We sell toys to high-street and online shops, for children from three years.
For next season we need a walking toy robot with light and sound.

1. One press on its front starts a timed run. It walks forward, swings its arms, turns its head, lights its eyes and makes robot noises, then stops by itself.
2. It walks at 30 mm/s or more on a smooth, level floor.
3. It looks like a red sports car that has turned into a robot, with car parts a child can recognise. One arm ends in a cannon, the other in a fist.
4. A child can pose both arms at shoulder and elbow, and they stay there.
5. It fits our shelf tray: at most 200 mm tall and 135 mm wide.
6. It weighs at most 300 g with its cells.
7. It runs at 3 V from AAA cells and draws about 1.5 W while walking. A cell put in backward does no harm.
8. The cell compartment opens only with a tool, and its fasteners stay attached to the toy or to the cover when it is open.
9. It survives these abuse loads: a pull of 70 N on the head and on a leg, a twist of 0.34 N m on the head, and a sideways push of 10 N on a foot and on a hand.
10. Children will hold a leg, or force an arm or the head, while it runs. It must carry on afterwards without damage.
11. We expect to sell 100,000 a year. Aim for a factory cost of about 6 US dollars without packaging.

## Design

**What the brief asks of the mechanism**

Legs, arms and head all have to move, a child will block any of them, and the whole toy should cost about 6 dollars. I take its mass as 200 g, so each foot carries about 1 N. The hard loads come from the child: 70 N on a leg is 35 times the toy's weight.

**Walking without lifting a foot**

A robot that lifts its feet must first bring its weight over the standing one. With the feet 25.5 mm each side of the middle, the sole's inner edge is still 7.8 mm off centre, so the body would have to sway or the feet overlap. I keep both feet down instead. Each has a toe and a heel roller, 32.5 mm apart, with a ratchet and a weighted pawl, so that it rolls forward and locks backward. The legs swing in opposition, and each locked foot pushes the body on.

A crank pin at radius 2 mm works in a slot of each leg lever, 19.1 mm above the hip. The swing is asin(2/19.1) = 6° each way. The ankle is 82 mm below the hip, so a foot travels 2 × 82 × sin 6° = 17 mm, or 34 mm a crank turn for the pair. At 75 rpm that is 43 mm/s before slip. A levelling link 11 mm behind each lever makes a parallelogram that keeps the sole flat.

**One motor for everything**

Separate motors for arms and head would add two motors of 17 g and two gear trains. The cost aim rules that out. One size 130 motor drives the cranks, and the legs drive the rest. A pin on top of each leg lever works a rocker on the shoulder rod, which swings that arm about 12° each way. Two springy blades on the left rocker push a ball 5.4 mm off the neck's axis and turn the head about 17° each way, or 14° after all play.

**120 to 1 in a narrow chest**

The motor turns at 9,000 rpm. Spur gears alone would need four stages of about 10:33, each with a wheel over 16 mm across. A single-start worm on 20 teeth, then 10:24 and 10:25, gives 20 × 2.4 × 2.5 = 120 with three wheels.

- Available: 20 mN m at the crank, shared by two pins at 2 mm, is 5 N each. At mid-stride the lower pin is 17.1 mm from the hip, so each hip gets at least 85 mN m.
- Needed: a foot that drags with 0.3 N asks 0.3 × 82 = 25 mN m. A level arm asks 7.5 mN m at the shoulder, or 16 at the hip. Together that is 41 mN m, plus a little for the head.
- Motor: 0.02 N m × 7.9 rad/s = 0.16 W. If the train passes 30 %, the motor gives 0.5 W of its 1.2 W.

Acetal runs against PA6 in every mesh. The gears turn on plain steel shafts in moulded bearings.

**When a child holds on**

The output gear is loose on the crankshaft. A coil spring presses its face teeth into a clutch ring with about 3.3 N, and a held leg makes it click at an estimated 37 mN m. The output gear's teeth then carry 37/6.25 = 6 N, which module 0.5 and a 2 mm face can take: 6/(2 × 0.5 × 0.3) = 20 MPa at the root, where moist PA6 yields at about 40. Two ribs in the torso stop each lever 0.2° past the stride, so that a leg forced to the end of its swing bears on them and not on its crank pin.

Between rocker and arm sits a four-finger detent with a notch every 22.5°. It clicks at an estimated 35 mN m, well above the 7.5 of a level arm, so it also serves for posing. The elbow is a tongue squeezed by a screw, with 60° of travel. A forced head springs the blades aside and meets a rib at 22°.

**A chassis inside a costume**

The torso shells could carry the bearings, but then legs and gears would line up only once the toy is shut. I put motor, gears, hip pin, shoulder rod and neck pivot into a two-part gearbox. The red shells enclose it, and the torso's also steady neck and shoulders. Their outside can follow the car: bonnet chest, fins, wheel-arch shoulders, tyres and door shields.

The hip pin carries both legs. With 70 N on a calf, 16.7 mm outside the pin's support, the moment is 1,170 N mm. On 3.5 mm that is 280 MPa, so the pin is boron steel, to be hardened to class 8.8, which yields at 640. The acetal leg lever is a channel whose flanges deepen from 4.5 to 9.3 mm toward the hip. A push of 10 N on the foot gives about 11 MPa at its upper calf screw hole. Even three times that at the hole's edge stays below acetal's yield of about 65.

**Cells, sound and wires**

Two AAA cells upright in the middle would take the back from shoulder to hip and leave less than 20 mm beside them, too little for a 23 mm speaker. Laid across the upper back they fill a bay 48.6 × 21.8 mm, and the speaker fits below. The door hooks in with two tongues and closes with two screws, which nylon washers are to keep in it.

The board lies on the gearbox's front wall, right behind the button. A resettable fuse and a transistor are to guard against shorts and reversed cells. Four leads plug in from the open front. No two plugs are alike, so none fits the wrong socket. Only the LED's pair crosses a joint, through the hollow neck.

**How it is made at 100,000 a year**

Moulding suits this number. Shells are ABS, 1.3 mm thick, and part along seams that screws hold shut. Openings that cross a seam lean 3°, so that the mould's halves can shut on each other. Gears, levers and rollers are acetal or PA6, the roller treads TPE and the visor tinted PC. Pins are cold-headed or cut from wire, and cell contacts are stamped. For cost, feet, soles, upper-arm halves, cranks and links each serve both sides from one mould. Motor, speaker, LED, rubber dome, plugs and screws are bought.

**Building and opening it**

The gearbox is loaded and shut first, then takes cranks, legs, shoulder rod, rockers, arms and head. This chassis goes into the back shell. The board goes on, the leads are plugged in, and the front shell closes with five screws from behind. The same five open it for repair.

**Check against the brief**

1. Timed run with all movements, light and sound: provided for; the board's circuit still has to be drawn and its chip programmed. One press is to run motor, eyes and noises for 15 s, or about 0.6 m of walking, before all three stop. The timer is the only stop; there is no power switch.
2. 30 mm/s: 43 before slip. The pawls may lose a tooth, 2.7 mm, at each step, which leaves (17 − 2.7) × 2.5 = 36; to be tested.
3. Look: cannon, fist and car parts are drawn; whether a child recognises the car is to be tried with children.
4. Posing: holding force to be tested, and missed in one pose. Hanging straight, a hand reaches the calf. The stride then pushes the arm over its detent, which asks about 11 mN m of the crank. Before release both forearms must be shortened until they clear the calves over the whole stride, so cannon and fist will look stubbier. The fist now hangs to 51.5 mm above the floor and the muzzle to 46.8, while the calf's wheel arch rises to 58.2. To pass over it the fist has to lose about 7 mm and the cannon about 12. If the muzzle keeps its length, the barrel then ends above the lower screw of its door shield, so the shield's fixing has to be laid out anew. The model still has the long forearms. A sample must then walk with both arms hanging straight and keep them in their notch.
5. Size: met with the arms down, 180 of 200 mm tall and 122 of 135 mm over the door handles. A raised arm stands higher than the tray, at about 230 mm, so the buyer has yet to be asked whether the toy may be packed arms down.
6. Mass: estimated at 200 g with cells, perhaps 240; to be weighed.
7. 3 V: met, 2 × 1.5. One cell reversed: met, since 1.5 − 1.5 = 0 V drives nothing. Both reversed: the transistor is to block them, which the first board must prove. 1.5 W, or 0.5 A: to be tested.
8. Compartment: met as to the tool, since two screws shut it. That they stay in the door isn't shown: undone while the other holds, a screw's full thread leaves its boss after 4.6 mm and its washer after 5.1. The boss's mouth must be bored clear, so that the screw comes free sooner, and the washer's grip tested.
9. Abuse: by the sums above, the hip pin holds the pull on a leg, and the lever the push on a foot. The head's twist puts 340/7.5 = 45 N on its stop. That stop, the shells, the gearbox, the head pull and the hand push are to be tested.
10. Blocked limbs: to be tested. Clutch, detents and blades are there to give way. The clutch's torque depends on friction and must be measured, since it has to stay above the 20 mN m allowed for walking.
11. Cost: not costed; parts, moulds and assembly must be priced before release. One motor, shared moulds and plain bearings serve it; 43 screws work against it.

Two trade-offs remain. Play in the links lets the body pitch by up to about a degree, and friction takes about a quarter of the neck's drive.

design.py (build123d, millimetres) builds the pieces and their assembly, and ends with product, the parts list, where each made piece names the folder of its shop programs. Its other words: bodies: what moves as one, the first standing still; joins: how the copies of a body hold; joints: a tree, each at 0 in the pose drawn; stops: copies that meet at the end of a range; loops: pins that close a linkage; couples: gears, screws, belts and cables; followers: pushed along until they touch; rolls: how it runs on the floor; cables: drawn only; order: each copy with the way it comes from, and how far; show: about six seconds of the product at work; along: threaded on before the wire is fixed; bends: pressed aside as the other moves; limbs: a latch, tab or flap that bends as part of its piece; yearly: how many are made in a year; spec: the ratings, loads, sizes and flows of such a product; drives: what moves each axis; tools: tool points with their payload. Part 1 of 4:

FILE: design.py
"""Walking toy robot with light and sound: one motor works both legs, both arms and the head.
It faces -y and its left side is +x. Limbs are drawn as left ones, hanging straight, and mirrored."""
from functools import cache
from math import acos, asin, atan2, copysign, cos, degrees, dist, hypot, pi, radians, sin, sqrt, tan

from build123d import *


# Mouldings
WALL, DRAFT, PLAY, LEAD_IN = 1.3, 1.5, 0.2, 0.3
SKIN, MIDDLE = 0, WALL / 2  # depths under the outer face
LEFT, RIGHT, OUTER, INNER, BACK, FRONT = 1, -1, 1, -1, 1, -1
ACROSS = (1, 0, 0)
PANEL = 1.2  # thickness of the bonded panels
CORNER, ROOT = WALL / 2, 0.4  # inside radii between two walls, and at the root of a rib
SHUT_OFF = 3  # the lean of an opening's edges, along which the halves of its mould shut on each other
GATE_ROOM = 0.6  # left free in front of a gate's vestige

# Screw bosses for 2 mm tapping screws
PILOT, CLEAR, BOSS, WELL, WELL_BOSS = 1.6, 2.3, 4.4, 4.4, 6.8
SPIGOT, SEAT = 0.8, 2.3  # a boss enters its socket by SPIGOT; the head bears SEAT from the seam
SOCKET_D, EASE, EASED_CLEAR = BOSS - 0.3, 0.5, 2.4  # a socket that does not locate is EASE larger, and its screw's hole is ISO 273 medium

# Axes
NECK_Z, SHOULDER_Z, HIP_Z, LEG = 150, 139, 96, 82
ANKLE_Z = HIP_Z - LEG
LINK_Y = 11  # the levelling link lies this far behind the leg lever
ELBOW = (-3, 98.5)
CRANK, THROW, HIP_SPARE = (2, 115), 2, 0.2  # the hips meet their stops HIP_SPARE degrees past the stride
ROCKER_PIN = (-2.5, 125.6)
NECK_D, NECK_BORE, NECK_BALL, BALL_D, BALL_PLAY = 9, 5.2, (5.4, 147.1), 2.6, 0.3  # the ball's x and z
PIVOT_D, PIVOT_FOOT, PIVOT_TOP = 2.4, 141.4, 145  # the head stands on this pivot, in a socket of the gearbox
NECK_STOP, NECK_LUG = 22, (2.2, 9)  # the head is driven about 17 degrees each way, 14 after all play; the corner of its lug meets a rib here

CRANK_ANGLE, NECK_ANGLE, ARM_OFFSET, CLICK = 108, 5, 20, 22.5  # each arm stands ARM_OFFSET off its rocker; its detent has a notch every CLICK
ELBOW_BEND, ELBOW_TRAVEL = {LEFT: 56, RIGHT: 19}, 60

# Gear train, 120 to 1
MODULE, BACKLASH, SHIFT = 0.5, 0.1, 0.25
PINION, WORM_WHEEL, MIDDLE_WHEEL, OUTPUT_WHEEL = 10, 20, 24, 25
WORM_D, WORM_LENGTH, WORM_Z = 5, 7.5, 105.5
SHAFT, HIP_PIN, LINK_PIN, CRANKSHAFT, FLAT = 2, 3.5, 2.5, 2.5, 0.5
RUNNING, CLOSE, SNUG, PRESSED = 0.1, 0.06, -0.03, -0.05  # a bore's size over its shaft's
SHAFT_BORE, PIN_COLLAR, PIN_COLLAR_T = SHAFT + RUNNING, 1, 1  # a pin's collar is PIN_COLLAR larger than the pin
MOTOR_Y, MOTOR_Z, MOTOR_D, MOTOR_FLATS, MOTOR_LENGTH = -12.5, 116, 20.1, 15.1, 25  # size 130
MOTOR_NOSE, MOTOR_TAIL, MOTOR_SHAFT = (6.15, 1.7), (10, 2.3), 9.5  # its two bosses, and how far the shaft stands out
GEAR_1 = (MOTOR_Y + (WORM_D + MODULE * WORM_WHEEL) / 2, 109)
GEARBOX_SCREWS = [(-0.2, 129), (-9.5, 99.5), (3.5, 89)]
GEARBOX_WALL, GEARBOX_HALF, GEARBOX_NOSE, GEARBOX_STEP, ROD_POST = 1.1, 11.5, 8.1, 101.5, 2.8
CLUTCH_TEETH, CLUTCH_X, CLUTCH_DEPTH, CLUTCH_POCKET = 8, 7.4, 0.6, (2.7, 4.4)  # each pocket runs between these two radii
SPRING_X, SPRING_FITTED = -4, 9
CRANK_X, CRANK_PIN, CRANK_JOURNAL, HIP_SEAT_X = 11.9, 4, 5, 8.7

# Legs
LEVER_X, LEVER_T, LEVER_HALF, LEVER_HEAD, HUB_X = 16, 2.5, 3.9, 5, 10.3  # half its width below the hip and at the crank
FLANGE_T, FLANGE_HIGH = 1.5, (9.3, 4.5)  # the lever's flanges, at the hip and at the ankle
THIGH_X, CALF_X, FOOT_X = 20.4, 22.4, 25.5  # the seams at the hip and at the knee; the foot's middle
KNEE_Z, SPLAY = 66.8, 4
THIGH_SCREWS, CALF_SCREWS = [(0, 87), (0, 76)], [(0, 58), (0, 24)]
TYRE_D, CALF_TYRE_WIDE, CALF_TYRE = 30, 6.6, (40.2, 1.5, 39.4)
TYRE_WALL, TYRE_FACE, TYRE_DRAFT, TREAD_BLOCKS = 2, 1.5, 1, 30
TYRE_KEYS, TYRE_KEY_D = [(0, -8), (0, 8)], 2.6
SOLE_Z, SOLE_TOP, SOLE_FLOOR = 1.6, 6.5, 1.1
SKID_Z, SKIDS = 0.6, [(x, y) for x in (-8, 8) for y in (-31.8, 24.6)]  # they catch the robot when it tips
ROLLER_YS, ROLLER_Z, ROLLER_D, TREAD_D = (-17, 15.5), 5, 7.4, 10.2
PAWL = (6.3, 4.6)  # its pivot, from the roller's axle
FOOT_RIB, FOOT_SCREWS = 10.3, [(13.4, -4), (-13.4, -4)]
LEG_SEAT, SOLE_SEAT = LEVER_X - 1.3, SOLE_Z + 1.9  # where the screws' heads bear

# Arms
POD_X, ARM_X, SHIELD_X = 41.1, 43.3, 53
SHIELD_RIM, PAD_HALF = SHIELD_X - ARM_X, 3.9
SHOULDER_TYRE_Z, TONGUE, EAR = 125, 2.2, 6.5
HUB_SEAT, ELBOW_SEAT = 37, TONGUE + 1.6  # where the screws' heads bear
POD_SCREWS, LUG_SCREWS = [(-11, 145.5), (11, 147)], [(-4.5, 125.4), (4.5, 125.4)]
LUG_WIDE, LUG_THICK, LUG_TOP = 14.8, 8, 134.5  # the upper arm's lug
LUG_FACE = ARM_X - LUG_THICK / 2
LUG_SEAT, SHIELD_SEAT = LUG_FACE - 1.4, 6.6  # where the screws' heads bear
SHIELD_SCREWS, FOREARM_SCREW = [(0, -13), (0, -28)], (0, -20.5)
COLLAR_D, COLLAR_X, COLLAR_WALL, HUB_D, ROD_D = 15.3, 32.2, 1.6, 8, 2.5
ROCKER_X, ROCKER_WAIST, DETENT_R, DETENT_DEPTH = 18.9, 11, 5.45, 0.6

# Torso and electrics
TORSO_SCREWS = [(21, 156), (-21, 156), (25.2, 121), (-25.2, 121), (0, 80.5)]
FIN_X, STRIP_Y, PELVIS_Y, BACK_Y = 21, -26.7, -25.5, 21
BAY_HALF, BAY_FLOOR, BAY_Z, CELL_PITCH, CELL_Y = 24.3, 8.7, 135.5, 10.8, 13.9  # two AAA cells (IEC R03)
DOOR_SCREWS, DOOR_TONGUES = [(15.5, 120), (-15.5, 120)], (-17, 17)
DOOR_SEAT, DOOR_FOOT, DOOR_BOSS, WASHER_T = BACK_Y - 1.9, BACK_Y - 3.2, 10.6, 0.5
SPEAKER_D, SPEAKER_Y, SPEAKER_Z = 23, 13.1, 109.5
BOARD_Y, BOARD_T, BOARD_Z, BOARD_PEGS, BOARD_HOLE = -21.2, 1, 112, [(0, 111.5), (0, 129.6)], 2.2
SOCKET_X, SOCKET_ZS, DOME_PEGS, DOME_PEG_D = 13.3, (132.7, 139), (-4, 4), 1  # the sockets' mouths
ABDOMEN_PEGS, PELVIS_PEGS, PANEL_PEG_D = [(20.4, 122.6), (18.8, 106.6)], [(0, 91), (0, 105)], 2
BUTTON_Z, BUTTON_TRAVEL = 120.8, 0.8
HEAD_SCREW, HEAD_PEG, LED_Z, LED_FLAT = (0, 172.5), (0, 159.5), 166.4, 1.55
CONTACT_T, CONTACT_TAB, TAB_FOOT, CELL_LENGTH = 0.5, 9, 1.2, 44.3


# ---------------------------------------------------------------- shapes that the pieces are built from
def spot(axis, u, v, w):
    """The point (u, v) of a view along axis, at w on that axis."""
    return Vector({"x": (w, u, v), "y": (u, w, v), "z": (u, v, w)}[axis])


def both(half, about=0):
    """A symmetric outline from its right half."""
    return [(about + p[0], *p[1:]) for p in half] + [(about - p[0], *p[1:]) for p in reversed(half) if p[0]]


def flipped(points, side):
    return [(side * p[0], *p[1:]) for p in points]


def oblong(u0, u1, v0, v1, r=0):
    return [(u0, v0, r), (u1, v0, r), (u1, v1, r), (u0, v1, r)]


def polar(r, angle, about=(0, 0)):
    return about[0] + r * cos(radians(angle)), about[1] + r * sin(radians(angle))


def bearing(a, b):
    return degrees(atan2(b[1] - a[1], b[0] - a[0]))


def turned(point, angle, about=(0, 0)):
    return (*polar(hypot(point[0] - about[0], point[1] - about[1]), bearing(about, point) + angle, about), *point[2:])


def anticlockwise(points):
    return points if sum(a[0] * b[1] - a[1] * b[0] for a, b in zip(points, points[1:] + points[:1])) > 0 else points[::-1]


def outline(points, axis, w, grow=0):
    """A closed wire through points (u, v) or (u, v, corner radius), grown outward."""
    points, corners, edges = anticlockwise(points), [], []
    for before, here, after in zip(points[-1:] + points[:-1], points, points[1:] + points[:1]):
        way = bearing(before, here)
        turn = (bearing(here, after) - way + 180) % 360 - 180
        tip = polar(grow / cos(radians(turn / 2)), way - 90 + turn / 2, here)
        r = max(here[2] + grow * copysign(1, turn), 0.1) if here[2:] and here[2] else 0
        run = r * tan(radians(abs(turn) / 2))
        corners.append((spot(axis, *polar(-run, way, tip), w), spot(axis, *polar(1, way), 0),
                        spot(axis, *polar(run, way + turn, tip), w)))
    for (start, way, end), following in zip(corners, corners[1:] + corners[:1]):
        if (end - start).length > 1e-6:
            edges.append(Edge.make_tangent_arc(start, way, end))
        edges.append(Edge.make_line(end, following[0]))
    return Wire(edges)


def prism(axis, points, a, b, draft=0, grow=0):
    """An outline drawn out from a to b, leaning in by draft."""
    base = outline(points, axis, a, grow)
    if not draft:
        return Solid.extrude(Face(base), spot(axis, 0, 0, b - a))
    return Solid.make_loft([base, outline(points, axis, b, grow - abs(b - a) * tan(radians(draft)))], ruled=True)


def peg(axis, at, d, a, b, draft=0):
    """A round of diameter d at a that runs to b, leaning in by draft."""
    plane = Plane(spot(axis, *at, a), spot(axis, 0.6, 0.8, 0), spot(axis, 0, 0, b - a))
    if not draft:
        return Solid.make_cylinder(d / 2, abs(b - a), plane)
    return Solid.make_cone(d / 2, d / 2 - abs(b - a) * tan(radians(draft)), abs(b - a), plane)


def lathe(axis, at, profile):
    """A profile of (r, w) or (r, w, corner radius) turned about an axis through at."""
    plane = Plane(spot(axis, *at, 0), spot(axis, 0.6, 0.8, 0), spot(axis, 0.6, 0.8, 0).cross(spot(axis, 0, 0, 1)))
    return Solid.revolve(plane * Face(outline(profile, "z", 0)), 360, Axis(plane.origin, spot(axis, 0, 0, 1)))


def spindle(axis, at, middle, half, r):
    """A rounded rib that lies along axis."""
    return lathe(axis, at, [(0, middle - half), (0.85 * r, middle - half, 0.7 * r), (r, middle), (0.85 * r, middle + half, 0.7 * r),
                            (0, middle + half)])


def walls(axis, points, way=0, lean=DRAFT, at=0):
    """The planes along the sides of a convex outline that lies at `at`; they lean in toward `way`."""
    points, planes = anticlockwise(points), []
    for a, b in zip(points, points[1:] + points[:1]):
        normal = spot(axis, *polar(1, bearing(a, b) - 90), way * tan(radians(lean))).normalized()
        planes.append((normal, normal.dot(spot(axis, *a[:2], at))))
    return planes


def facets(planes, depth=SKIN, r=0):
    """The solid inside planes, or what lies depth under its skin, with edges rounded by r."""
    planes, faces = [(n, d - max(depth, r)) for n, d in planes], []
    for normal, distance in planes:
        plane = Plane(normal * distance, z_dir=normal)
        ring = [plane.from_local_coords(polar(900, 90 * k)) for k in range(4)]
        for n, d in planes:
            if n is not normal:
                heights, cut = [n.dot(p) - d for p in ring], []
                for p, q, hp, hq in zip(ring, ring[1:] + ring[:1], heights, heights[1:] + heights[:1]):
                    cut += [p] * (hp <= 0) + ([p + (q - p) * (hp / (hp - hq))] if hp * hq < 0 else [])
                ring = [p for p, q in zip(cut, cut[1:] + cut[:1]) if (p - q).length > 1e-5]
        if len(ring) > 2:
            faces.append(Face(Wire.make_polygon(ring)))
    core = Solid(Shell(faces))
    return core.offset_3d(None, r - depth) if r > depth + 0.2 or 0 < r > depth == 0 else core


def hollowed(planes, depth, r):
    """A faceted body of a shell: the edges of its skin are rounded by r, and the corners of its room by CORNER."""
    return facets(planes, depth, depth + CORNER if depth >= WALL else r)


def faired(rows, count):
    """Rows at even steps on curves that pass through the given ones without overshoot."""
    steps = [hypot(b[0] - a[0], max(abs(v - u) for u, v in zip(a[1:4], b[1:4]))) for a, b in zip(rows, rows[1:])]
    rates = [[(v - u) / h for u, v in zip(a, b)] for a, b, h in zip(rows, rows[1:], steps)]
    slopes = [rates[0], *([2 * p * q / (p + q) if p * q > 0 else 0 for p, q in zip(a, b)] for a, b in zip(rates, rates[1:])), rates[-1]]
    out = []
    for i in range(count):
        s, k = i * sum(steps) / (count - 1), 0
        while k < len(steps) - 1 and s > steps[k]:
            s, k = s - steps[k], k + 1
        t, h = s / steps[k], steps[k]
        out.append([(1 + 2 * t) * (1 - t) ** 2 * a + t * (1 - t) ** 2 * h * p + t * t * (3 - 2 * t) * b + t * t * (t - 1) * h * q
                    for a, b, p, q in zip(rows[k], rows[k + 1], slopes[k], slopes[k + 1])])
    return out


def swell(axis, side, seam, rows, depth=SKIN, shut=(True, True), ridge=0, count=13):
    """One half of a flowing body, pulled toward side along axis; it reaches a little past its seam, seam(z).
    Rows: z, its crown on that axis, its two edges across, fullness (0.55 an ellipse, 1.3 nearly square).
    shut: whether bottom and top have a wall. ridge: the slope on each side of a crease along the crown."""
    ends = [row[0] + way * depth * closed for row, way, closed in zip((rows[0], rows[-1]), (1, -1), shut)]
    fine = faired([(z, side * crown, -w0, w1, full) for z, crown, w0, w1, full in rows], 160)
    if depth:
        rolled = lambda z, i: copysign(1, depth) * min(copysign(1, depth) * r[i] - sqrt(depth ** 2 - (r[0] - z) ** 2)
                                                       for r in fine if abs(r[0] - z) < abs(depth))
        stretch = lambda z: ends[0] + (z - rows[0][0]) * (ends[1] - ends[0] - 0.02) / (rows[-1][0] - rows[0][0]) + 0.01
        fine = [(stretch(r[0]), *(rolled(stretch(r[0]), i) for i in (1, 2, 3)), r[4]) for r in fine[:-4:4] + fine[-1:]]
    laid, wires, past = faired(fine, count), [], 0.6
    for k, (z, crown, w0, w1, full) in enumerate(laid):
        a, b = laid[max(k - 1, 0)], laid[min(k + 1, count - 1)]
        high, middle, half = max(crown - side * seam(z), 0.5), (w1 - w0) / 2, max((w1 + w0) / 2, 0.5)
        lean = min(tan(radians(2)) * min(hypot(1, max(abs(b[2] - a[2]), abs(b[3] - a[3])) / (b[0] - a[0])), 4), 0.4 * half / high)
        rim, top, deep = Vector(-past, half + lean * past), Vector(high, 0), high - ridge * half
        corner = Vector(deep, half - lean * deep)
        poles = [rim, rim + (corner - rim) * 0.75 * full, corner + ((rim + top) / 2 - corner) * max(1 - full, 0),
                 top + (corner - top) * 0.75 * full, top]
        curves = [[spot(axis, middle + way * q, z, seam(z) + side * p) for p, q, _ in poles[::way]] for way in (1, -1)]
        wires.append(Wire([*(Edge.make_bezier(*c) for c in curves), Edge.make_line(curves[1][-1], curves[0][0])]))
    body = Solid.make_loft(wires)
    for z, way, closed in zip(ends, (1, -1), shut):
        lean = tan(radians(DRAFT if closed else SHUT_OFF))
        body = body.split(Plane(spot(axis, 0, z + way * 0.1, seam(z)), z_dir=spot(axis, 0, way, -side * lean)))
    return body.solid()


def common(body, *tools):
    """What body shares with each of the tools."""
    return [solid for tool in tools for solid in body.intersect(tool).solids()]


def creases(body, seam):
    """The edges beyond the seam at which the body's faces meet at a sharp angle."""
    sides = {}
    for face in body.faces():
        for edge in face.edges():
            sides.setdefault(edge, []).append(face)
    bend = lambda edge: sides[edge][0].normal_at(edge @ 0.5).get_angle(sides[edge][-1].normal_at(edge @ 0.5))
    return [edge for edge in sides if seam.to_local_coords(edge @ 0.5).Z > 0.01 and bend(edge) > 40]


def ribbed(room, ribs, seam):
    """A shell's room less its ribs, whose roots are rounded."""
    left = room.cut(*ribs)
    on = lambda bodies, edge: any(body.shell().distance_to(edge @ 0.5) < 0.001 for body in bodies)
    return left.fillet(ROOT, [edge for edge in creases(left, seam) if on([room], edge) and on(ribs, edge)])


def without(bodies, tools):
    return (bodies[0].fuse(*bodies[1:]) if bodies[1:] else bodies[0]).cut(*tools).solids()


def handed(part, side):
    return part if side == LEFT else part.mirror(Plane.YZ)


def seam_plane(axis, side, at=0):
    return Plane(spot(axis, 0, 0, at), z_dir=spot(axis, 0, 0, side))


def leaning(body, at, out, pull, angle=SHUT_OFF):
    """The body up to a face through at, which looks toward out and leans in along pull."""
    return body.split(Plane(at, z_dir=-Vector(out) - Vector(pull) * tan(radians(angle))))


def bosses(axis, places, face, way, d=BOSS):
    """Posts that start at face and run into the wall."""
    return [peg(axis, at, d, face, face + way * 40, -0.5) for at in places]


def spigots(axis, places, face, way):
    r, tip = BOSS / 2 - PLAY, face - way * SPIGOT
    return [lathe(axis, at, [(0, face + way * 0.5), (r, face + way * 0.5), (r, tip + way * LEAD_IN), (r - LEAD_IN, tip), (0, tip)])
            for at in places]


def sockets(axis, places, face, way):
    """Each takes a spigot, and lets its screw through."""
    return [*(peg(axis, at, SOCKET_D, face - way, face + way * SPIGOT) for at in places),
            *(peg(axis, at, CLEAR, face, face + way * 4.5) for at in places)]


def pilots(axis, places, face, end):
    return [peg(axis, at, PILOT + 0.06, face, end, 0.55) for at in places]


def bore(axis, at, d, a, b, blind=False):
    """A hole from a to b, with a lead-in at each mouth."""
    r, way = d / 2, copysign(1, b - a)
    mouth = lambda w, out: [(0, w + out), (r + LEAD_IN, w + out), (r + LEAD_IN, w + out / 100), (r, w - out * LEAD_IN)]
    return lathe(axis, at, mouth(a, -way) + ([(r, b), (0, b)] if blind else mouth(b, way)[::-1]))


def waisted_bore(at, d, middle, seat=2.8):
    """A long hole along x: a straight seat of diameter d, from which both core pins are drafted."""
    half = [(d / 2, seat / 2), (d / 2 + 14 * tan(radians(0.55)), seat / 2 + 14), (0, seat / 2 + 14)]
    return lathe("x", at, [(r, middle - w) for r, w in reversed(half)] + [(r, middle + w) for r, w in half])


def dowel(axis, at, d, a, b):
    """A locating peg from a to b, with a lead-in."""
    return lathe(axis, at, [(0, a), (d / 2, a), (d / 2, b - copysign(LEAD_IN, b - a)), (d / 2 - LEAD_IN, b), (0, b)])


def tie(axis, at, angle, wide, face, way):
    """A web from a boss to the wall that lies toward angle."""
    return prism(axis, [turned(p, angle, at) for p in oblong(at[0], at[0] + 6, at[1] - wide / 2, at[1] + wide / 2)], face,
                 face + way * 40, -0.55)


def wells(axis, places, seat, way, grow=0):
    """Room for a screw's head and its driver."""
    return [peg(axis, at, WELL + 2 * grow, seat - way * grow, seat + way * 40, -0.7) for at in places]


def screw_holes(axis, places, face, way):
    """The socket for the other half's boss, the screw's hole and its well."""
    return sockets(axis, places, face, way) + wells(axis, places, face + way * SEAT, way)


def eased_screw_holes(axis, places, datum, slotted, face, way):
    """One round fit at datum and one slot that points at it set two halves to each other; the other sockets only take their screws."""
    (u, v), r, depth = slotted, SOCKET_D / 2, (face - way, face + way * SPIGOT)
    slot = [turned(p, bearing(datum, slotted), slotted) for p in oblong(u - r - EASE / 2, u + r + EASE / 2, v - r, v + r, r - 0.05)]
    eased = [at for at in places if at != datum]
    return [*screw_holes(axis, [datum] * (datum in places), face, way), *wells(axis, eased, face + way * SEAT, way),
            *(prism(axis, slot, *depth) if at == slotted else peg(axis, at, SOCKET_D + EASE, *depth) for at in eased),
            *(peg(axis, at, EASED_CLEAR, face, face + way * 4.5) for at in eased)]


# ---------------------------------------------------------------- the linkage at a crank angle
def crank_pin(side, angle):
    return polar(side * THROW, angle, CRANK)


def hip_angle(side, angle=CRANK_ANGLE):
    return bearing((0, HIP_Z), crank_pin(side, angle)) - bearing((0, HIP_Z), CRANK)


def rocker_pin(side, angle=CRANK_ANGLE):
    return turned(ROCKER_PIN, hip_angle(side, angle), (0, HIP_Z))


def rocker_angle(side, angle=CRANK_ANGLE):
    return bearing((0, SHOULDER_Z), rocker_pin(side, angle)) - bearing((0, SHOULDER_Z), ROCKER_PIN)


# ---------------------------------------------------------------- torso
CHEST = {FRONT: [(126.8, -31.4, -30.2, 30.2, 1), (131, -31, -30.9, 30.9, 1), (137.5, -32.2, -30.8, 30.8, 0.95),
                 (140.6, -31, -30.6, 30.6, 0.95),
                 (145.3, -24, -30, 30, 1), (149, -15, -28.8, 28.8, 1.05), (NECK_Z + 0.3, -10.5, -28.3, 28.3, 1.05)]}
CHEST[BACK] = [(z, crown, w0, w1, 1) for (z, _, w0, w1, _), crown in zip(CHEST[FRONT], (17, 18, 18, 18, 17.5, 16, 15))]
FIN = [(6.6, 145), (3.2, 168), (1.9, 169.6)]
FIN_FACE = ((-8, 152), (-3, 169.6))
WAIST = [(9.9, 96.5, 0), (22.6, 104.2, 1), (21.9, 111.3, 3), (24, 119, 6), (25, 132, 0)]
BELLY = ((9, -23.6), (22, -17.2))  # each side of the abdomen is one slanted face
BUTTON = [(4.4, 115.3, 0.8), (6.3, 126.3, 0.5)]
LAMP = [(17.2, 144.3, 0.3), (17.9, 142.2, 0.3), (23.4, 140.9, 0.3), (24.8, 147.6, 0.3)]
LENS = [(18, 144.1, 0.2), (18.4, 142.7, 0.2), (22.9, 141.65, 0.2), (23.9, 146.6, 0.2)]
VENT = [(17.4, 130.5, 0.4), (25, 131.3, 0.4), (22.7, 137.7, 0.4), (15.7, 135.6, 0.4)]
PELVIS = {FRONT: [(3, 70), (-20, 70), (PELVIS_Y, 85), (PELVIS_Y, 115), (3, 115)],
          BACK: [(-3, 70), (9, 70), (17, 92), (17, 115), (-3, 115)]}
BONNET = [(0, 141.3), (16.2, 143.3), (13.6, 150)]
NOSE = [(0, 137.8), (12.2, 139.3), (14, 136), (25, 138), (26.2, 148.6), (15, 149.8), (16.9, 142.7), (0, 140.5)]
INTAKE = [(16.4, 128), (27.2, 128.6), (24, 139.6), (13.6, 137)]
BELT = [(6, 113.2), (6, 98), (9.7, 98), (10.8, 104.5), (16.4, 107.8), (17.8, 113.2)]
GEARBOX_KEY = [(-3.2, HIP_Z - 3.6, 3.1), (LINK_Y + 2.8, HIP_Z - 2.7, 2.5), (LINK_Y + 2.8, HIP_Z + 3, 2.5), (-3.2, HIP_Z + 3.2, 2.5)]
LEVER_SLOT = [(10.1, 95.6), (19.2, 101.1), (19.2, 106), (10.1, 106)]
DOOR_HOOK_Z = 148.2  # the top of the pockets that the door's tongues hook into


def chest(side, depth):
    body = swell("y", side, lambda z: 0, CHEST[side], depth, ridge=0.16 * (side == FRONT))
    if depth == WALL:
        return body.fillet(CORNER, body.faces().sort_by(Axis.Z)[0].edges().filter_by(GeomType.LINE, reverse=True))
    return body


def belly_y(x):
    (x0, y0), (x1, y1) = BELLY
    return y0 + (x - x0) * (y1 - y0) / (x1 - x0)


def on_side(side, planes):
    return [(Vector(side * n.X, n.Y, n.Z), d) for n, d in planes]


def face_through(a, b, c, out):
    """The plane through three points that looks toward out."""
    normal = (Vector(b) - Vector(a)).cross(Vector(c) - Vector(a)).normalized()
    normal *= copysign(1, normal.dot(Vector(out)))
    return normal, normal.dot(Vector(a))


def layer(face, points, under, over, grow=0, draft=0):
    """A plate that lies on a slanted front face, from under to over it, with that outline seen from the front."""
    normal, distance = face
    slab = Solid.make_box(900, 900, over - under,
                          Plane(normal * (distance + under), z_dir=normal).shift_origin(normal * (distance + under)))
    slab = slab.translate(normal * (distance + (under + over) / 2) - slab.center())
    return common(prism("y", points, 2, -40, draft, grow), slab)[0]


FIN_FRONT = face_through((0, *FIN_FACE[0]), (0, *FIN_FACE[1]), (1, *FIN_FACE[0]), (0, -1, 0))
BELLY_FACE = face_through((*BELLY[0], 0), (*BELLY[1], 0), (*BELLY[0], 1), (0, -1, 0))
WING_FACE = face_through((15, -15, 149.4), (27, -11, 148.2), (21, -6.6, 153.2), (0, -1, 1))
CHEEK_FACE = face_through((14, -31.6, 138), (27, -26.6, 138), (14, -32.2, 127), (0, -1, 0))
FIN_WINDOW, FIN_STUDS = both([(3.9, 154, 0.3), (1.9, 165.4, 0.3)]), (157.2, 163)
FIN_PEG, FIN_PEG_TIP = (0, FIN_STUDS[1]), -2.8


def fin_y(z):
    (y0, z0), (y1, z1) = FIN_FACE
    return y0 + (z - z0) * (y1 - y0) / (z1 - z0)


@cache
def torso_bodies(side, depth):
    """The hollow bodies of one torso half, depth under its skin."""
    past, far = -side * 3, lambda y: side * y
    fin = walls("y", both(FIN, FIN_X), side, 2) + walls("x", oblong(past, far(20), 140, 175))
    fin += [(Vector(0, -side * FIN_FRONT[0].Y, FIN_FRONT[0].Z), FIN_FRONT[1])]
    collar = walls("y", [(10.4, 146), (19, 146), (19, 154.8), (12.6, 155.9), (10.4, 150.8)], side, 3)
    collar += walls("x", [(past, 145), (far(12), 145), (far(4.5), 157), (past, 157)])
    wing = walls("y", [(14.4, 139), (30.2, 139), (29.6, 146), (27.2, 152.7), (14.4, 153.2)], side, 4.5)
    wing += walls("x", [(past, 130), (far(14), 130), (far(14), 149), (far(7), 153.6), (past, 153.6)])
    wing += [WING_FACE] * (side == FRONT)
    flank = walls("y", both([(24.5, 116), (28.7, 117.4), (30.1, 125), (30.1, 132)]), side, 2)
    flank += walls("z", both([(32, past), (32, far(6)), (25, far(13))]))
    pelvis = walls("y", both([(7.1, 75.6), (9.95, 78.6), (9.95, 102), (7.4, 112)]), side, 1)
    pelvis += walls("x", PELVIS[side])
    plan = both([(30, 3), (30, belly_y(30)), (7, belly_y(7))] if side == FRONT else [(30, -3), (30, 4), (19, 18.5, 5)])
    waist = common(prism("y", both(WAIST), past, far(26), DRAFT, 0.08 - depth), prism("z", plan, 90, 135, grow=-depth))
    step = walls("y", both([(21.5, 110.6), (25, 114.6), (25.6, 120)]), side, 2)
    step += walls("z", both([(32, past), (32, far(3)), (21, far(8))]))
    bodies = [chest(side, depth), *waist, facets(step, depth, 0.6), hollowed(flank, depth, 1), hollowed(pelvis, depth, 0.8)]
    for hand in (LEFT, RIGHT):
        bodies += [hollowed(on_side(hand, fin), depth * 1.1, 0.8), facets(on_side(hand, collar), depth, 0.6),
                   facets(on_side(hand, wing), depth * 1.1, 1)]
        r, end = COLLAR_D / 2 - depth, COLLAR_X - depth * COLLAR_WALL / WALL
        bodies.append(lathe("x", (0, SHOULDER_Z),
                            [(0, hand * 26), (r, hand * 26), (r, hand * (end - 0.15), 0.4), (1, hand * end), (0, hand * end)]))
    if side == FRONT:
        strip = walls("y", both([(6.6, 110.6), (10.2, 129)]), side, 5, STRIP_Y) + walls("x", oblong(STRIP_Y, -15, 100, 135))
        return bodies + [hollowed(strip, depth, 0.7)]
    pack = walls("y", both([(22, 115.6), (27.7, 122), (27.7, 149.8)]), side, DRAFT) + walls("x", oblong(2, BACK_Y, 100, 160))
    return bodies + [facets(pack, depth, 1)]


def torso_notches(side, grow=0):
    """Openings on the seam: the neck, the shoulders' bearings, the gearbox's keys and the slots for the leg levers."""
    pull = (0, side, 0)
    notches = [leaning(peg("z", (0, 0), NECK_D + PLAY + 2 * grow, NECK_Z - 3, NECK_Z + 1), (0, 0, NECK_Z + 0.6), (0, 0, 1), pull)]
    for hand in (LEFT, RIGHT):
        journal = peg("x", (0, SHOULDER_Z), HUB_D + PLAY + 2 * grow, hand * 30, hand * 34)
        key = prism("x", GEARBOX_KEY, hand * 8.1, hand * 13, grow=0.05 + grow)
        notches += [leaning(journal, (hand * 33, 0, 0), (hand, 0, 0), pull), leaning(key, (hand * 11.9, 0, 0), (hand, 0, 0), pull),
                    prism("y", flipped(LEVER_SLOT, hand), -side, side * (LINK_Y + 4.6 if side == BACK else 7.8), SHUT_OFF)]
    return notches


def key_walls(side):
    """The pelvis's side walls go on upward and hold the gearbox by its keys."""
    return [prism("y", flipped(oblong(8.4, 9.9, 94, 100.6), hand), -side, side * 30, -0.55) for hand in (LEFT, RIGHT)]


def hip_stops(side):
    """Two ribs that the leg levers meet just past the stride, so that a forced leg does not load its crank pin."""
    hip = (0, HIP_Z)
    lean = bearing(hip, CRANK) - 90 - side * (degrees(asin(THROW / dist(hip, CRANK))) + HIP_SPARE)
    edge = Plane((0, *turned((side * LEVER_HEAD, HIP_Z), lean, hip)), z_dir=(0, *polar(side, lean)))
    rib = prism("y", oblong(LEVER_X + 0.5, LEVER_X + LEVER_T - 0.5, 112, 117), side * 2, side * 30, -0.55).split(edge)
    return [handed(rib, hand) for hand in (LEFT, RIGHT)]


def panel_holes():
    """For the pegs of the abdomen and pelvis panels and of the fin inserts."""
    places = [(at, belly_y(at[0]), hand) for at in ABDOMEN_PEGS for hand in (LEFT, RIGHT)] + [(at, PELVIS_Y, LEFT) for at in PELVIS_PEGS]
    places += [((FIN_X, FIN_PEG[1]), fin_y(FIN_PEG[1]), hand) for hand in (LEFT, RIGHT)]
    return [handed(peg("y", at, PANEL_PEG_D + RUNNING, y - 0.8, y + 2.1), hand) for at, y, hand in places]


def button_window():
    return prism("y", both(BUTTON), STRIP_Y + 2, STRIP_Y - 1, grow=PLAY)


def chest_relief():
    """The bonnet, the nose with its two headlamps and their lenses, and the lip under the grille."""
    lamps = [prism("y", flipped(LAMP, hand), -5, -40) for hand in (LEFT, RIGHT)]
    nose = without([prism("y", both(NOSE), -8, -40, 0.6)], lamps)
    lip = prism("y", oblong(-16.5, 16.5, 127.7, 129), -22, -40, 0.6)
    lenses = [prism("y", flipped(LENS, hand), -12, -30, 0.6) for hand in (LEFT, RIGHT)]
    return common(chest(FRONT, -0.8), prism("y", both(BONNET), -9, -40, 0.6), *nose, lip, *lenses)


def intakes_and_belt():
    intake = walls("y", INTAKE, FRONT, 4, -28) + [CHEEK_FACE] + walls("x", oblong(-40, -15, 120, 145))
    belt = layer(BELLY_FACE, BELT, -0.5, 1.5).split(seam_plane("y", BACK, PELVIS_Y + 0.4))
    return [shape for hand in (LEFT, RIGHT) for shape in (facets(on_side(hand, intake), r=0.6), handed(belt, hand))]


def front_recesses(hand):
    """The intake's vent, the fin's window with two pits above it, and two dimples in the belt."""
    fin = hand * FIN_X
    vent = handed(layer(CHEEK_FACE, VENT, -1, 3), hand)
    window = layer(FIN_FRONT, [(x + fin, z, r) for x, z, r in FIN_WINDOW], -0.6, 1, 0.05)
    pits = [layer(FIN_FRONT, oblong(fin + x - 0.5, fin + x + 0.5, 166.6, 167.6, 0.3), -0.25, 1) for x in (-0.9, 0.9)]
    dimples = [peg("y", (hand * x, 110.8), 2.2, y, -30) for x, y in ((10.2, -24), (13.9, -22.2))]
    return [vent, window, *pits, *dimples]


def make_torso_front():
    board_face, stop = BOARD_Y - BOARD_T, turned(NECK_LUG, -NECK_STOP)[0]
    # Bosses for the back, two that clamp the board on the gearbox, and the ribs that stop legs and head
    posts = bosses("y", TORSO_SCREWS, 0, FRONT) + bosses("y", BOARD_PEGS, board_face, FRONT)
    posts += key_walls(FRONT) + hip_stops(FRONT)
    posts += [tie("y", at, angle, wide, -1, FRONT) for at, angle, wide in zip(TORSO_SCREWS[2:], (0, 180, 270), (3, 3, 1.2))]
    posts += [prism("y", flipped(oblong(stop, stop + 1.6, 146.9, 152), hand), -6.6, -30, -0.55) for hand in (LEFT, RIGHT)]
    with BuildPart() as part:
        add(torso_bodies(FRONT, SKIN))
        add(chest_relief() + intakes_and_belt())
        add(without(torso_bodies(FRONT, WALL), posts), mode=Mode.SUBTRACT)
        split(bisect_by=seam_plane("y", FRONT))
        add(spigots("y", TORSO_SCREWS, 0, FRONT))
        add(front_recesses(LEFT) + front_recesses(RIGHT) + torso_notches(FRONT) + [button_window()], mode=Mode.SUBTRACT)
        add(pilots("y", TORSO_SCREWS[:2], 1, -4.7) + pilots("y", TORSO_SCREWS[2:], 1, -7), mode=Mode.SUBTRACT)
        add(panel_holes() + [bore("y", at, BOARD_HOLE + RUNNING, board_face, board_face - 2.8, blind=True) for at in BOARD_PEGS],
            mode=Mode.SUBTRACT)
    return part.part


def cell_bay():
    """Its corners are rounded, but for the two in which the contacts stand."""
    bay = prism("y", oblong(-BAY_HALF, BAY_HALF, BAY_Z - CELL_PITCH - 0.1, BAY_Z + CELL_PITCH + 0.1), BAY_FLOOR, BACK_Y + 1, -0.7)
    floor, corners, _ = bay.edges().group_by(Axis.Y)
    return bay.fillet(CORNER, floor.sort_by(SortBy.LENGTH)[2:] + corners)


def door_outline():
    x, z = DOOR_SCREWS[0]
    return both([(x - 3.6, 123.5, 0.5), (x - 3.6, z - 3.2, 2.5), (x + 3.6, z - 3.2, 2.5), (x + 3.6, 123.5, 0.5), (25.4, 123.5, 1),
                 (25.4, 146.2, 1)])


def door_seat(grow=0):
    return [prism("y", door_outline(), BACK_Y - WALL - grow, BACK_Y + 1, grow=0.3 + grow),
            *(peg("y", at, 6.6 + 2 * grow, DOOR_FOOT - WASHER_T - grow, BACK_Y + 0.2, -1) for at in DOOR_SCREWS)]


def door_catches():
    hook = BACK_Y - WALL
    pockets = [prism("y", oblong(x - 4.3, x + 4.3, BAY_Z + CELL_PITCH, 149), hook, 5, -SHUT_OFF) for x in DOOR_TONGUES]
    return [leaning(pocket, (0, hook, DOOR_HOOK_Z), (0, 0, 1), (0, BACK, 0), 0.6) for pocket in pockets]


def speaker_slots():
    return [prism("y", oblong(-half, half, SPEAKER_Z + rise - 0.6, SPEAKER_Z + rise + 0.6, 0.5), 16, BACK_Y + 1)
            for rise, half in ((-6, 5), (-3, 7), (0, 7.5), (3, 7), (6, 5))]


def make_torso_back():
    """Cell bay, speaker seat, two rests for the gearbox, and a full wall round the seat of each of the door's ears."""
    rims = [prism("y", oblong(x - 5, x + 5, z - 4.8, z + 4, 3.9), 12, BACK_Y, DRAFT) for x, z in DOOR_SCREWS]
    inside = [prism("y", oblong(-26.7, 26.7, 122.6, 149.6, 1), BAY_FLOOR - WALL, BACK_Y, -0.6),
              *bosses("y", TORSO_SCREWS, 0, BACK, WELL_BOSS), *key_walls(BACK), tie("y", TORSO_SCREWS[-1], 270, 6.4, 0, BACK),
              *hip_stops(BACK)]
    for at in DOOR_SCREWS:
        inside += [peg("y", at, BOSS, DOOR_BOSS, BACK_Y, -0.6), tie("y", at, 90, 4, DOOR_BOSS, BACK),
                   peg("y", at, 9, DOOR_FOOT - WASHER_T - WALL, BACK_Y, -1)]
    inside += without([peg("y", (0, SPEAKER_Z), SPEAKER_D + 3.6, SPEAKER_Y + 1.5, BACK_Y, -1)],
                      [peg("y", (0, SPEAKER_Z), SPEAKER_D - 2, 10, BACK_Y + 1)])
    rests = [prism("y", flipped(oblong(9.2, 10.4, 133.5, 135.7), hand), -3.6, BAY_FLOOR - 1, -0.5) for hand in (LEFT, RIGHT)]
    slots = [prism("y", flipped(oblong(BAY_HALF - CONTACT_T - 0.1, BAY_HALF, z - 1.15, z + 1.15), hand), BAY_FLOOR - 2, BAY_FLOOR + 1)
             for hand in (LEFT, RIGHT) for z in (BAY_Z - CONTACT_TAB, BAY_Z + CONTACT_TAB)]
    with BuildPart() as part:
        add(torso_bodies(BACK, SKIN) + rims)
        add(without(torso_bodies(BACK, WALL), inside), mode=Mode.SUBTRACT)
        split(bisect_by=seam_plane("y", BACK))
        add(rests)
        add([cell_bay(), *door_seat(), *door_catches(), *slots], mode=Mode.SUBTRACT)
        add(prism("y", oblong(-16, 16, BAY_Z - 0.7, BAY_Z + 0.7), BAY_FLOOR - 0.5, BAY_FLOOR + 2.4, 3))
        fillet(part.edges(Select.NEW), ROOT)
        add(torso_notches(BACK) + eased_screw_holes("y", TORSO_SCREWS, *TORSO_SCREWS[2:4], 0, BACK) + speaker_slots(), mode=Mode.SUBTRACT)
        add([peg("y", (0, SPEAKER_Z), SPEAKER_D + 0.2, SPEAKER_Y + 3.5, SPEAKER_Y - 1, -1),
             *pilots("y", DOOR_SCREWS, BACK_Y - 3, DOOR_BOSS - 0.4)], mode=Mode.SUBTRACT)
    return part.part


def door_recesses():
    return [peg("y", at, 4.1, DOOR_SEAT, BACK_Y + 1) for at in DOOR_SCREWS]


TONGUE_LEAD_IN = 0.4


def tongue_lead_in(reach=1):
    """What the lead-in takes off both tongues, and the room for reach beyond their tips."""
    face, tip = BACK_Y - WALL, DOOR_HOOK_Z - GATE_ROOM - 0.05
    low = face - TONGUE_LEAD_IN
    return prism("x", [(face + 0.1, tip - TONGUE_LEAD_IN - 0.1), (low, tip), (low, tip + reach), (face + 0.1, tip + reach)], -50, 50)


def make_battery_door():
    """Held near all four corners: two tongues hook under the back wall, and two screws, which retaining washers keep in the door.
    A rib runs between the cells. The tongues have a lead-in, and end clear of their pockets, since one bears the gate."""
    inner, tip = BACK_Y - WALL, DOOR_HOOK_Z - GATE_ROOM
    with BuildPart() as part:
        add(prism("y", door_outline(), inner, BACK_Y, 4))
        add([peg("y", at, 6.2, inner + 0.5, DOOR_FOOT, 2) for at in DOOR_SCREWS])
        add([prism("y", oblong(x - 4, x + 4, 144.6, tip, 0.5), inner, inner - 1.2, 2) for x in DOOR_TONGUES])
        add(tongue_lead_in(), mode=Mode.SUBTRACT)
        add(prism("y", oblong(-22, 22, BAY_Z - 0.6, BAY_Z + 0.6), inner + 0.5, inner - 3, 2))
        fillet(part.edges(Select.NEW), ROOT)
        add(door_recesses() + [peg("y", at, CLEAR, 16, BACK_Y) for at in DOOR_SCREWS], mode=Mode.SUBTRACT)
        add([prism("y", oblong(-6, 6, z, z + 1, 0.4), BACK_Y - 0.3, BACK_Y + 1) for z in (126, 128, 130)], mode=Mode.SUBTRACT)
    return part.part


def make_fin_insert():
    """A smoky plate with two hexagon studs. The peg behind the upper one bears the gate, and ends free in the fin."""
    def stud(z):
        y = fin_y(z)
        return [prism("y", [polar(1.7, 60 * k, (0, z)) for k in range(6)], y, y - 1.4, 8), peg("y", (0, z), 1.4, y - 1, y - 1.9, 15)]
    with BuildPart() as part:
        add(layer(FIN_FRONT, FIN_WINDOW, -0.6, 0.4))
        add([shape for z in FIN_STUDS for shape in stud(z)])
        add(dowel("y", FIN_PEG, PANEL_PEG_D, fin_y(FIN_PEG[1]) + 0.1, FIN_PEG_TIP))
    return part.part


ABDOMEN = [(10.3, 126.4), (24.1, 126.4), (23.5, 119), (21.5, 111.3), (22.1, 104.6), (10.2, 97.4), (11.1, 104.3), (16.6, 107.6),
           (18.1, 113.4), (7.9, 113.4)]

HIP_TRIM_FIELD = [(11.5, 99.6), (21, 105.3), (20.5, 111.3), (20.7, 112.3), (18.9, 112.3), (17.5, 107), (12, 103.7)]


@cache
def abdomen_panel():
    """Louvres, a ribbed hose and the trim over the hip."""
    louvres = [layer(BELLY_FACE, [(x0, z), (x1, z), (x1 + 0.2, z + 1.2), (x0 - 0.7, z + 1.2)], PANEL - 0.5, 2) for z, x0, x1 in
               ((124.3, 13.4, 21), (122.1, 15, 20.8), (119.9, 16.2, 20.5), (117.7, 17, 20.1), (115.5, 17.4, 19.7))]
    way = [(14.3, 114.5), (14.3, 116.1), (14, 117.7), (13.5, 119.2), (12.8, 120.7), (12, 122.1), (11.2, 123.3)]
    hose = [layer(BELLY_FACE, [turned(p, bearing(a, b), a) for p in oblong(a[0] - 0.7, a[0] + 0.7, a[1] - 1.7, a[1] + 1.7, 0.6)], 0.5,
                  PANEL + 0.8) for a, b in zip(way, way[1:])]
    with BuildPart() as part:
        add(layer(BELLY_FACE, ABDOMEN, 0, PANEL))
        add(louvres + [layer(BELLY_FACE, field, PANEL - 0.3, 2) for field in (oblong(17.5, 23, 113.2, 113.7), HIP_TRIM_FIELD)],
            mode=Mode.SUBTRACT)
        add(hose)
        add([dowel("y", at, PANEL_PEG_D, belly_y(at[0]) - 0.5, belly_y(at[0]) + 1.5) for at in ABDOMEN_PEGS])
    return part.part


def make_left_abdomen_panel():
    return abdomen_panel()


def make_right_abdomen_panel():
    return handed(abdomen_panel(), RIGHT)


def make_pelvis_panel():
    """Two faces that meet in a crease: a shield above, two bars and four rivets below."""
    crease, face = (PELVIS_Y - 2.6, 99.6), PELVIS_Y - PANEL
    upper = face_through((0, *crease), (1, *crease), (0, face, 110.2), (0, -1, 0))
    lower = face_through((0, *crease), (1, *crease), (0, face, 85.8), (0, -1, 0))
    rivets = [layer(lower, oblong(x - 1, x + 1, z - 1, z + 1, 0.95), -0.5, 0.4) for x in (-4.2, 4.2) for z in (97, 88.4)]
    bars = [layer(lower, oblong(-3.9, 3.9, z - 0.9, z + 0.9, 0.3), -0.5, 0.45) for z in (94.3, 91.2)]
    with BuildPart() as part:
        add(prism("y", both([(0, 85.6), (6.7, 86.4, 0.6), (6.8, 99.6), (6.2, 110.2, 0.5)]), PELVIS_Y, PELVIS_Y - 3, 4))
        add(facets([upper, lower] + walls("x", oblong(-40, -20, 80, 115)) + walls("y", oblong(-9, 9, 79, 116))[1::2]),
            mode=Mode.INTERSECT)
        add(rivets + bars)
        add([dowel("y", at, PANEL_PEG_D, PELVIS_Y - 0.5, PELVIS_Y + 1.2) for at in PELVIS_PEGS])
        add(layer(upper, both([(2.3, 102, 0.3), (4.9, 105.2, 0.3), (4.6, 107.7, 0.3)]), -0.4, 1), mode=Mode.SUBTRACT)
        add(prism("x", [(crease[0] - 0.1, crease[1] - 0.45), (crease[0] + 0.5, crease[1]), (crease[0] - 0.1, crease[1] + 0.45)], -8,
                  8), mode=Mode.SUBTRACT)
    return part.part


def dome_socket():
    """It sits on the rubber dome's stem, and presses it 0.2 at rest."""
    return peg("y", (0, BUTTON_Z), 4.2, STRIP_Y + WALL + 1.1, STRIP_Y + 0.5, 6)


def make_button():
    """Ribbed; the rubber dome holds its flange against the chest, and three pins stop it on the board."""
    inner, face = STRIP_Y + WALL, STRIP_Y - 1.3
    with BuildPart() as part:
        add(prism("y", both(BUTTON), inner, face, 1))
        add(prism("y", both([(5.2, 114.4, 0.8), (7.3, 126.6, 0.5)]), inner, inner + 1))  # flange
        add([peg("y", (x, z), 1.4, inner + 0.5, BOARD_Y - BOARD_T - BUTTON_TRAVEL, 1)
             for x, z in ((5.2, 125.2), (-5.2, 125.2), (0, 115.4))])  # stops
        add([prism("x", [(face - 0.1, z - 0.45), (face + 0.4, z), (face - 0.1, z + 0.45)], -7, 7) for z in (117.6, 120.6, 123.6)],
            mode=Mode.SUBTRACT)
        add(dome_socket(), mode=Mode.SUBTRACT)
    return part.part


# ---------------------------------------------------------------- head
SKULL = {FRONT: [(150.5, -9.6, -9.6, 9.6, 0.56), (153, -9.4, -9.4, 9.4, 0.56), (156.5, -8.8, -8.7, 8.7, 0.6),
                 (161, -9, -9.3, 9.3, 0.66), (168, -9.5, -10.1, 10.1, 0.68),
                 (173, -8.6, -9.7, 9.7, 0.66), (176, -6.5, -8.1, 8.1, 0.64), (178, -3.5, -5, 5, 0.62)]}
SKULL[BACK] = [(z, crown, w0, w1, full) for (z, _, w0, w1, full), crown in zip(SKULL[FRONT], (9.6, 9.4, 9.2, 10.6, 11.6, 10.8, 8.5, 5))]
VISOR_Z, VISOR_HIGH, VISOR_HALF = 164.9, 3.1, 7.5
VISOR_EAR = (1, -4.4)  # how far each ear stands out, and the y of its ledge
KEY_T = 1.6  # thickness of the neck lever

@cache
def head_bodies(side, depth):
    """Skull, ear guards, crest and, in front, the mask."""
    past, far = -side * 3, lambda y: side * y
    ears = walls("y", both([(8.3, 156.6), (12.3, 160), (11.8, 167.8), (9.8, 169.4)]), side, 3)
    ears += walls("z", both([(14, past), (14, far(2)), (7, far(8.4))]))
    crest = walls("y", both([(7.7, 163), (8.4, 177.8), (6.7, 180.1)]), side, 2)
    if side == FRONT:
        crest += walls("x", [(3, 160), (-13, 160), (-13, 170.4), (-8, 177.6), (-1, 180.6), (3, 180.6)])
        crest += [face_through((hand * 4, -13, 170), (hand * 7.9, -7.6, 170), (hand * 5.6, -9.4, 177), (hand, -1, 0))
                  for hand in (LEFT, RIGHT)]
        crest += walls("y", oblong(-20, 20, 167.7 - 2 * depth, 200), side, 2)[:1]
        mask = walls("y", both([(0, 156.2), (5, 158.2), (7.9, 162.5), (7.9, 170)]), side, 2)
        mask += walls("z", both([(9, 3), (9, -5.4), (4.1, -11.5), (0, -12.3)]))
        mask += walls("y", oblong(-20, 20, 100, 165.4 + 3 * depth), side, 2)[2:3]
        bodies = [facets(crest, depth * 1.75, 0.6), facets(mask, depth, 0.4)]
    else:
        bodies = [facets(crest + walls("x", [(-3, 169), (11, 169), (9.5, 176), (4, 180.6), (-3, 180.6)]), depth * 1.75, 0.6)]
    return [swell("y", side, lambda z: 0, SKULL[side], depth), facets(ears, depth, 0.6), *bodies]


def crest_groove(side):
    floor = [(-12.6, 169), (10.2, 169), (8.6, 175.4), (3.6, 178.8), (0, 178.9), (-3, 178.8, 0.4), (-3.2, 178.1), (-5.1, 178, 0.4),
             (-5.3, 177.3), (-7.3, 177.1, 0.4), (-7.5, 176.3)]
    return without([prism("y", both([(2, 173.9), (3.4, 181)]), -side, side * 15, -1)], [prism("x", floor, -5, 5)])


def head_half(side, posts):
    """The shell with its neck journal and the flange that the torso traps."""
    r, past = NECK_D / 2, -side * 3
    temples = walls("y", both([(11.2, 165), (11.1, 171.8), (9.4, 173.2)]), side, 3)
    temples += walls("z", both([(13, past), (13, side * 1.5), (8, side * 5.5)]))
    neck = lathe("z", (0, 0), [(0, 146.9), (7, 147.1), (7, 148.5), (r, 148.6), (r, 151.5), (0, 151.5)])
    floor = prism("y", oblong(-11, 11, 150, 153), past, side * 15, -0.6)  # it carries a pull on the head to the neck
    with BuildPart() as part:
        add(head_bodies(side, SKIN) + [facets(temples, r=0.5), neck])
        if side == FRONT:
            add(facets(walls("y", both([(0, 154.4), (6.2, 157.8), (8.6, 163)]), side, 2)
                       + walls("z", both([(9.5, -2), (9.5, -4), (4.4, -10.2), (0, -11.2)])), r=0.4))
        add(crest_groove(side), mode=Mode.SUBTRACT)
        add(without(head_bodies(side, WALL), posts + [floor]), mode=Mode.SUBTRACT)
        add([neck_bore(), neck_gap(side)], mode=Mode.SUBTRACT)
        split(bisect_by=seam_plane("y", side))
    return part.part


def neck_bore():
    return peg("z", (0, 0), NECK_BORE, 146, 155)


def neck_gap(side):
    """The flange is cut away on the left, where the rocker's blades reach the ball."""
    return prism("y", oblong(NECK_LUG[0] + 0.1, 9, 145, 148.75), -side, side * 8, -0.6)


def visor_window():
    return prism("y", oblong(-VISOR_HALF, VISOR_HALF, VISOR_Z, VISOR_Z + VISOR_HIGH), -13, -3, -0.6, RUNNING / 2)


def make_head_front():
    """Two dimples on the brow, a notch in each horn of the crest, and a row of four pits on each ear guard."""
    ear, ledge = VISOR_EAR
    ledges = [prism("y", flipped(oblong(VISOR_HALF - 0.5, 12, VISOR_Z - 0.6, VISOR_Z + 5), hand), ledge, -15, -0.6) for hand in (LEFT, RIGHT)]
    notches = [prism("y", flipped(oblong(4.6, 6.2, 178.9, 181), hand), -2.6, -12, -1) for hand in (LEFT, RIGHT)]
    pits = [peg("y", (hand * 10.6, 161.4 + 1.4 * k), 0.9, -4.6, -8) for hand in (LEFT, RIGHT) for k in range(4)]
    with BuildPart() as part:
        add(head_half(FRONT, bosses("y", [HEAD_SCREW, HEAD_PEG], -KEY_T / 2, FRONT) + ledges))
        add([peg("y", HEAD_SCREW, 3.4, -1, KEY_T / 2 - 0.1), peg("y", HEAD_PEG, 2, -1, 2.8)])
        add(prism("y", oblong(-NECK_LUG[0], NECK_LUG[0], 147.1, 148.4), -5.5, -NECK_LUG[1]))
        add([visor_window(), *pilots("y", [HEAD_SCREW], 1, -7.5)], mode=Mode.SUBTRACT)
        add(prism("y", oblong(-VISOR_HALF - ear, VISOR_HALF + ear, VISOR_Z, VISOR_Z + VISOR_HIGH), ledge, 1, -0.6, RUNNING),
            mode=Mode.SUBTRACT)  # room for the visor's ears
        add([peg("y", (x, 171.1), 1, -12, -14) for x in (-2.6, 2.6)] + notches + pits, mode=Mode.SUBTRACT)
    return part.part


def make_head_back():
    led_stop = prism("y", oblong(-0.55, 0.55, LED_Z - 1, LED_Z + 0.8), KEY_T / 2 + 1.1, 20, -0.55)  # between the LED's legs; it shuts the LED in
    visor_stops = [prism("y", flipped(oblong(VISOR_HALF - 1.2, VISOR_HALF - 0.2, VISOR_Z + 0.4, VISOR_Z + VISOR_HIGH - 0.4), hand), -1, 20, -0.55)
                   for hand in (LEFT, RIGHT)]
    with BuildPart() as part:
        add(head_half(BACK, [*bosses("y", [HEAD_SCREW], KEY_T / 2, BACK, WELL_BOSS),
                             *bosses("y", [HEAD_PEG], KEY_T / 2, BACK), led_stop, *visor_stops]))
        add([peg("y", HEAD_SCREW, CLEAR, 0, 3), *wells("y", [HEAD_SCREW], SEAT, BACK), peg("y", HEAD_PEG, 2.1, 0, 8)],
            mode=Mode.SUBTRACT)
    return part.part


def make_visor():
    """A bowed band of tinted plastic; the LED stands behind it. It goes in from inside, and the head's halves trap its ears."""
    x, (ear, ledge) = VISOR_HALF, VISOR_EAR
    band = both([(0, -11.7), (3.9, -11.3, 2.5), (x, -7.2, 1), (x, ledge), (x + ear, ledge), (x + ear, ledge + 1.2), (x, ledge + 1.6),
                 (x, -RUNNING), (x - 1.2, -RUNNING), (x - 1.2, -6.7, 0.5), (3.4, -10.1, 1.5), (0, -10.4)])
    with BuildPart() as part:
        extrude(Face(outline(band, "z", VISOR_Z)), VISOR_HIGH, dir=(0, 0, 1))
    return part.part


def make_neck_lever():
    """Clamped between the head's halves: it carries the LED, stands on its pivot, and its ball lies between the left rocker's
    blades. Pivot and neck share the ball's push, so their friction acts at 1.2 and 4.5 mm against the ball's arm of 5.4."""
    (x, z), foot, r = NECK_BALL, PIVOT_TOP + 0.5, PIVOT_D / 2
    plate = [(-1.7, foot), (1.7, foot), (x, z - 0.6), (x, z + 0.6), (2.2, z + 1.2), (2.2, 155), (2.6, 157), (2.9, 175.2, 2),
             (-2.9, 175.2, 2), (-2.6, 157, 2), (-2.2, 155), (-2.2, z + 2.4), (-1.7, z + 1)]
    with BuildPart() as part:
        extrude(Face(outline(plate, "y", -KEY_T / 2)), KEY_T, dir=(0, 1, 0))
        add(lathe("z", (0, 0), [(0, PIVOT_FOOT), (r - 0.5, PIVOT_FOOT), (r, PIVOT_FOOT + 0.5), (r, foot + 0.3), (0.5, z), (0, z)]))
        with Locations((x, 0, z)):
            Sphere(BALL_D / 2, rotation=(90, 0, 0))
        with BuildSketch(Plane.XZ):
            for at, d in ((HEAD_SCREW, 3.5), (HEAD_PEG, 2.1), ((0, LED_Z), 3 + RUNNING)):
                with Locations(at):
                    Circle(d / 2)
        extrude(amount=KEY_T, both=True, mode=Mode.SUBTRACT)
        add(prism("y", oblong(LED_FLAT + 0.08, 2.65, LED_Z - 1.2, LED_Z + 1.2), 0, KEY_T / 2 + 1))  # it keys the LED by its flat
    return part.part


# ---------------------------------------------------------------- legs
THIGH = [(63, 13.7, 30.9, -10.4, 15.8, 1.15), (68, 13, 31.4, -11.3, 15.9, 1.15), (78, 11.3, 31.8, -13, 16.3, 1.1), (88, 10.8, 31.1, -13.6, 16.8, 1.1),
         (95, 11.2, 29.9, -11.8, 16.4, 1.1), (99.2, 12, 28, -7.8, 14.6, 1.05), (101.5, 14, 24.8, -2.4, 8, 1)]
CALF = [(18.6, 11.2, 39.8, -16, 16.6, 1), (22, 8.9, 42, -18, 19, 1), (32, 8.7, 40.8, -19.4, 20.6, 1), (45, 8.9, 38.6, -19, 20.4, 1),
        (55, 9.8, 36.8, -17.4, 19.2, 1), (62, 10.4, 35, -15.6, 18.2, 1.05), (66.6, 10.6, 34.2, -14.6, 17.6, 1.15)]
CALF_PANELS = [[(-25, 22.4), (-7, 22.4), (-7, 28.6), (-10, 31.6), (-25, 31.6)], [(-14.8, 47.5), (-11, 50), (-8, 62), (-12, 62), (-14.4, 56)]]
SHIN_Y, KNEE_Y, CALF_DISC = -21.2, -20, (0, 41)
KNEE_CHEEK, CHEEK_GAP = [(-7, 63), (8, 63), (4, 69, 2), (-5.5, 69, 2)], 10.1
CALF_TYRE_PLACE = Location(CALF_TYRE, (0, -SPLAY, 0))


def halved(rows, side):
    return [(z, x1 if side == OUTER else x0, y0, y1, full) for z, x0, x1, y0, y1, full in rows]


def thigh_seam(z):
    return THIGH_X + (HIP_Z - 8 - z) * tan(radians(SPLAY))


def calf_seam(z):
    return CALF_X + (KNEE_Z - z) * tan(radians(SPLAY))


def leg_plane(seam, side):
    return Plane((seam(0), 0, 0), z_dir=(side, 0, side * tan(radians(SPLAY))))


def on_seam(seam, half):
    """A front outline that is symmetric about the slanted seam."""
    return [(seam(z) + x, z, *r) for x, z, *r in both(half)]


def bar(seam, z, half, high):
    """A rib's outline across the seam, drafted toward both ends."""
    return on_seam(seam, [(0, z - high / 2), (half, z - high / 2 + 0.12), (half, z + high / 2 - 0.12), (0, z + high / 2)])


def thigh_body(side, depth):
    return swell("x", side, thigh_seam, halved(THIGH, side), depth, (False, True))


def thigh_opening():
    """The top is cut away under the pelvis, and lets the lever and the link out."""
    return [prism("y", [(8, 93.7), (20.3, 101.8), (20.3, 105), (8, 105)], -20, 20),
            prism("x", oblong(-6.8, LINK_Y + 3.2, HIP_Z - 4, 105, 1.5), THIGH_X + 0.5, 8, -SHUT_OFF)]


def leg_posts(side, places):
    """The screws clamp the leg lever between the two halves."""
    face = LEVER_X + (LEVER_T - 1) * (side == OUTER)
    return bosses("x", places, face, side, BOSS if side == OUTER else WELL_BOSS)


def leg_holes(side, places):
    if side == OUTER:
        return pilots("x", places, LEVER_X + 1, LEVER_X + 10)
    return wells("x", places, LEG_SEAT, INNER) + [peg("x", at, CLEAR, LEVER_X + 1, LEVER_X - 2) for at in places]


def leg_stubs(seam, places):
    return [peg("x", at, BOSS - 0.1, seam(at[1]) + 0.5, LEVER_X + LEVER_T - 1, 0.5) for at in places]
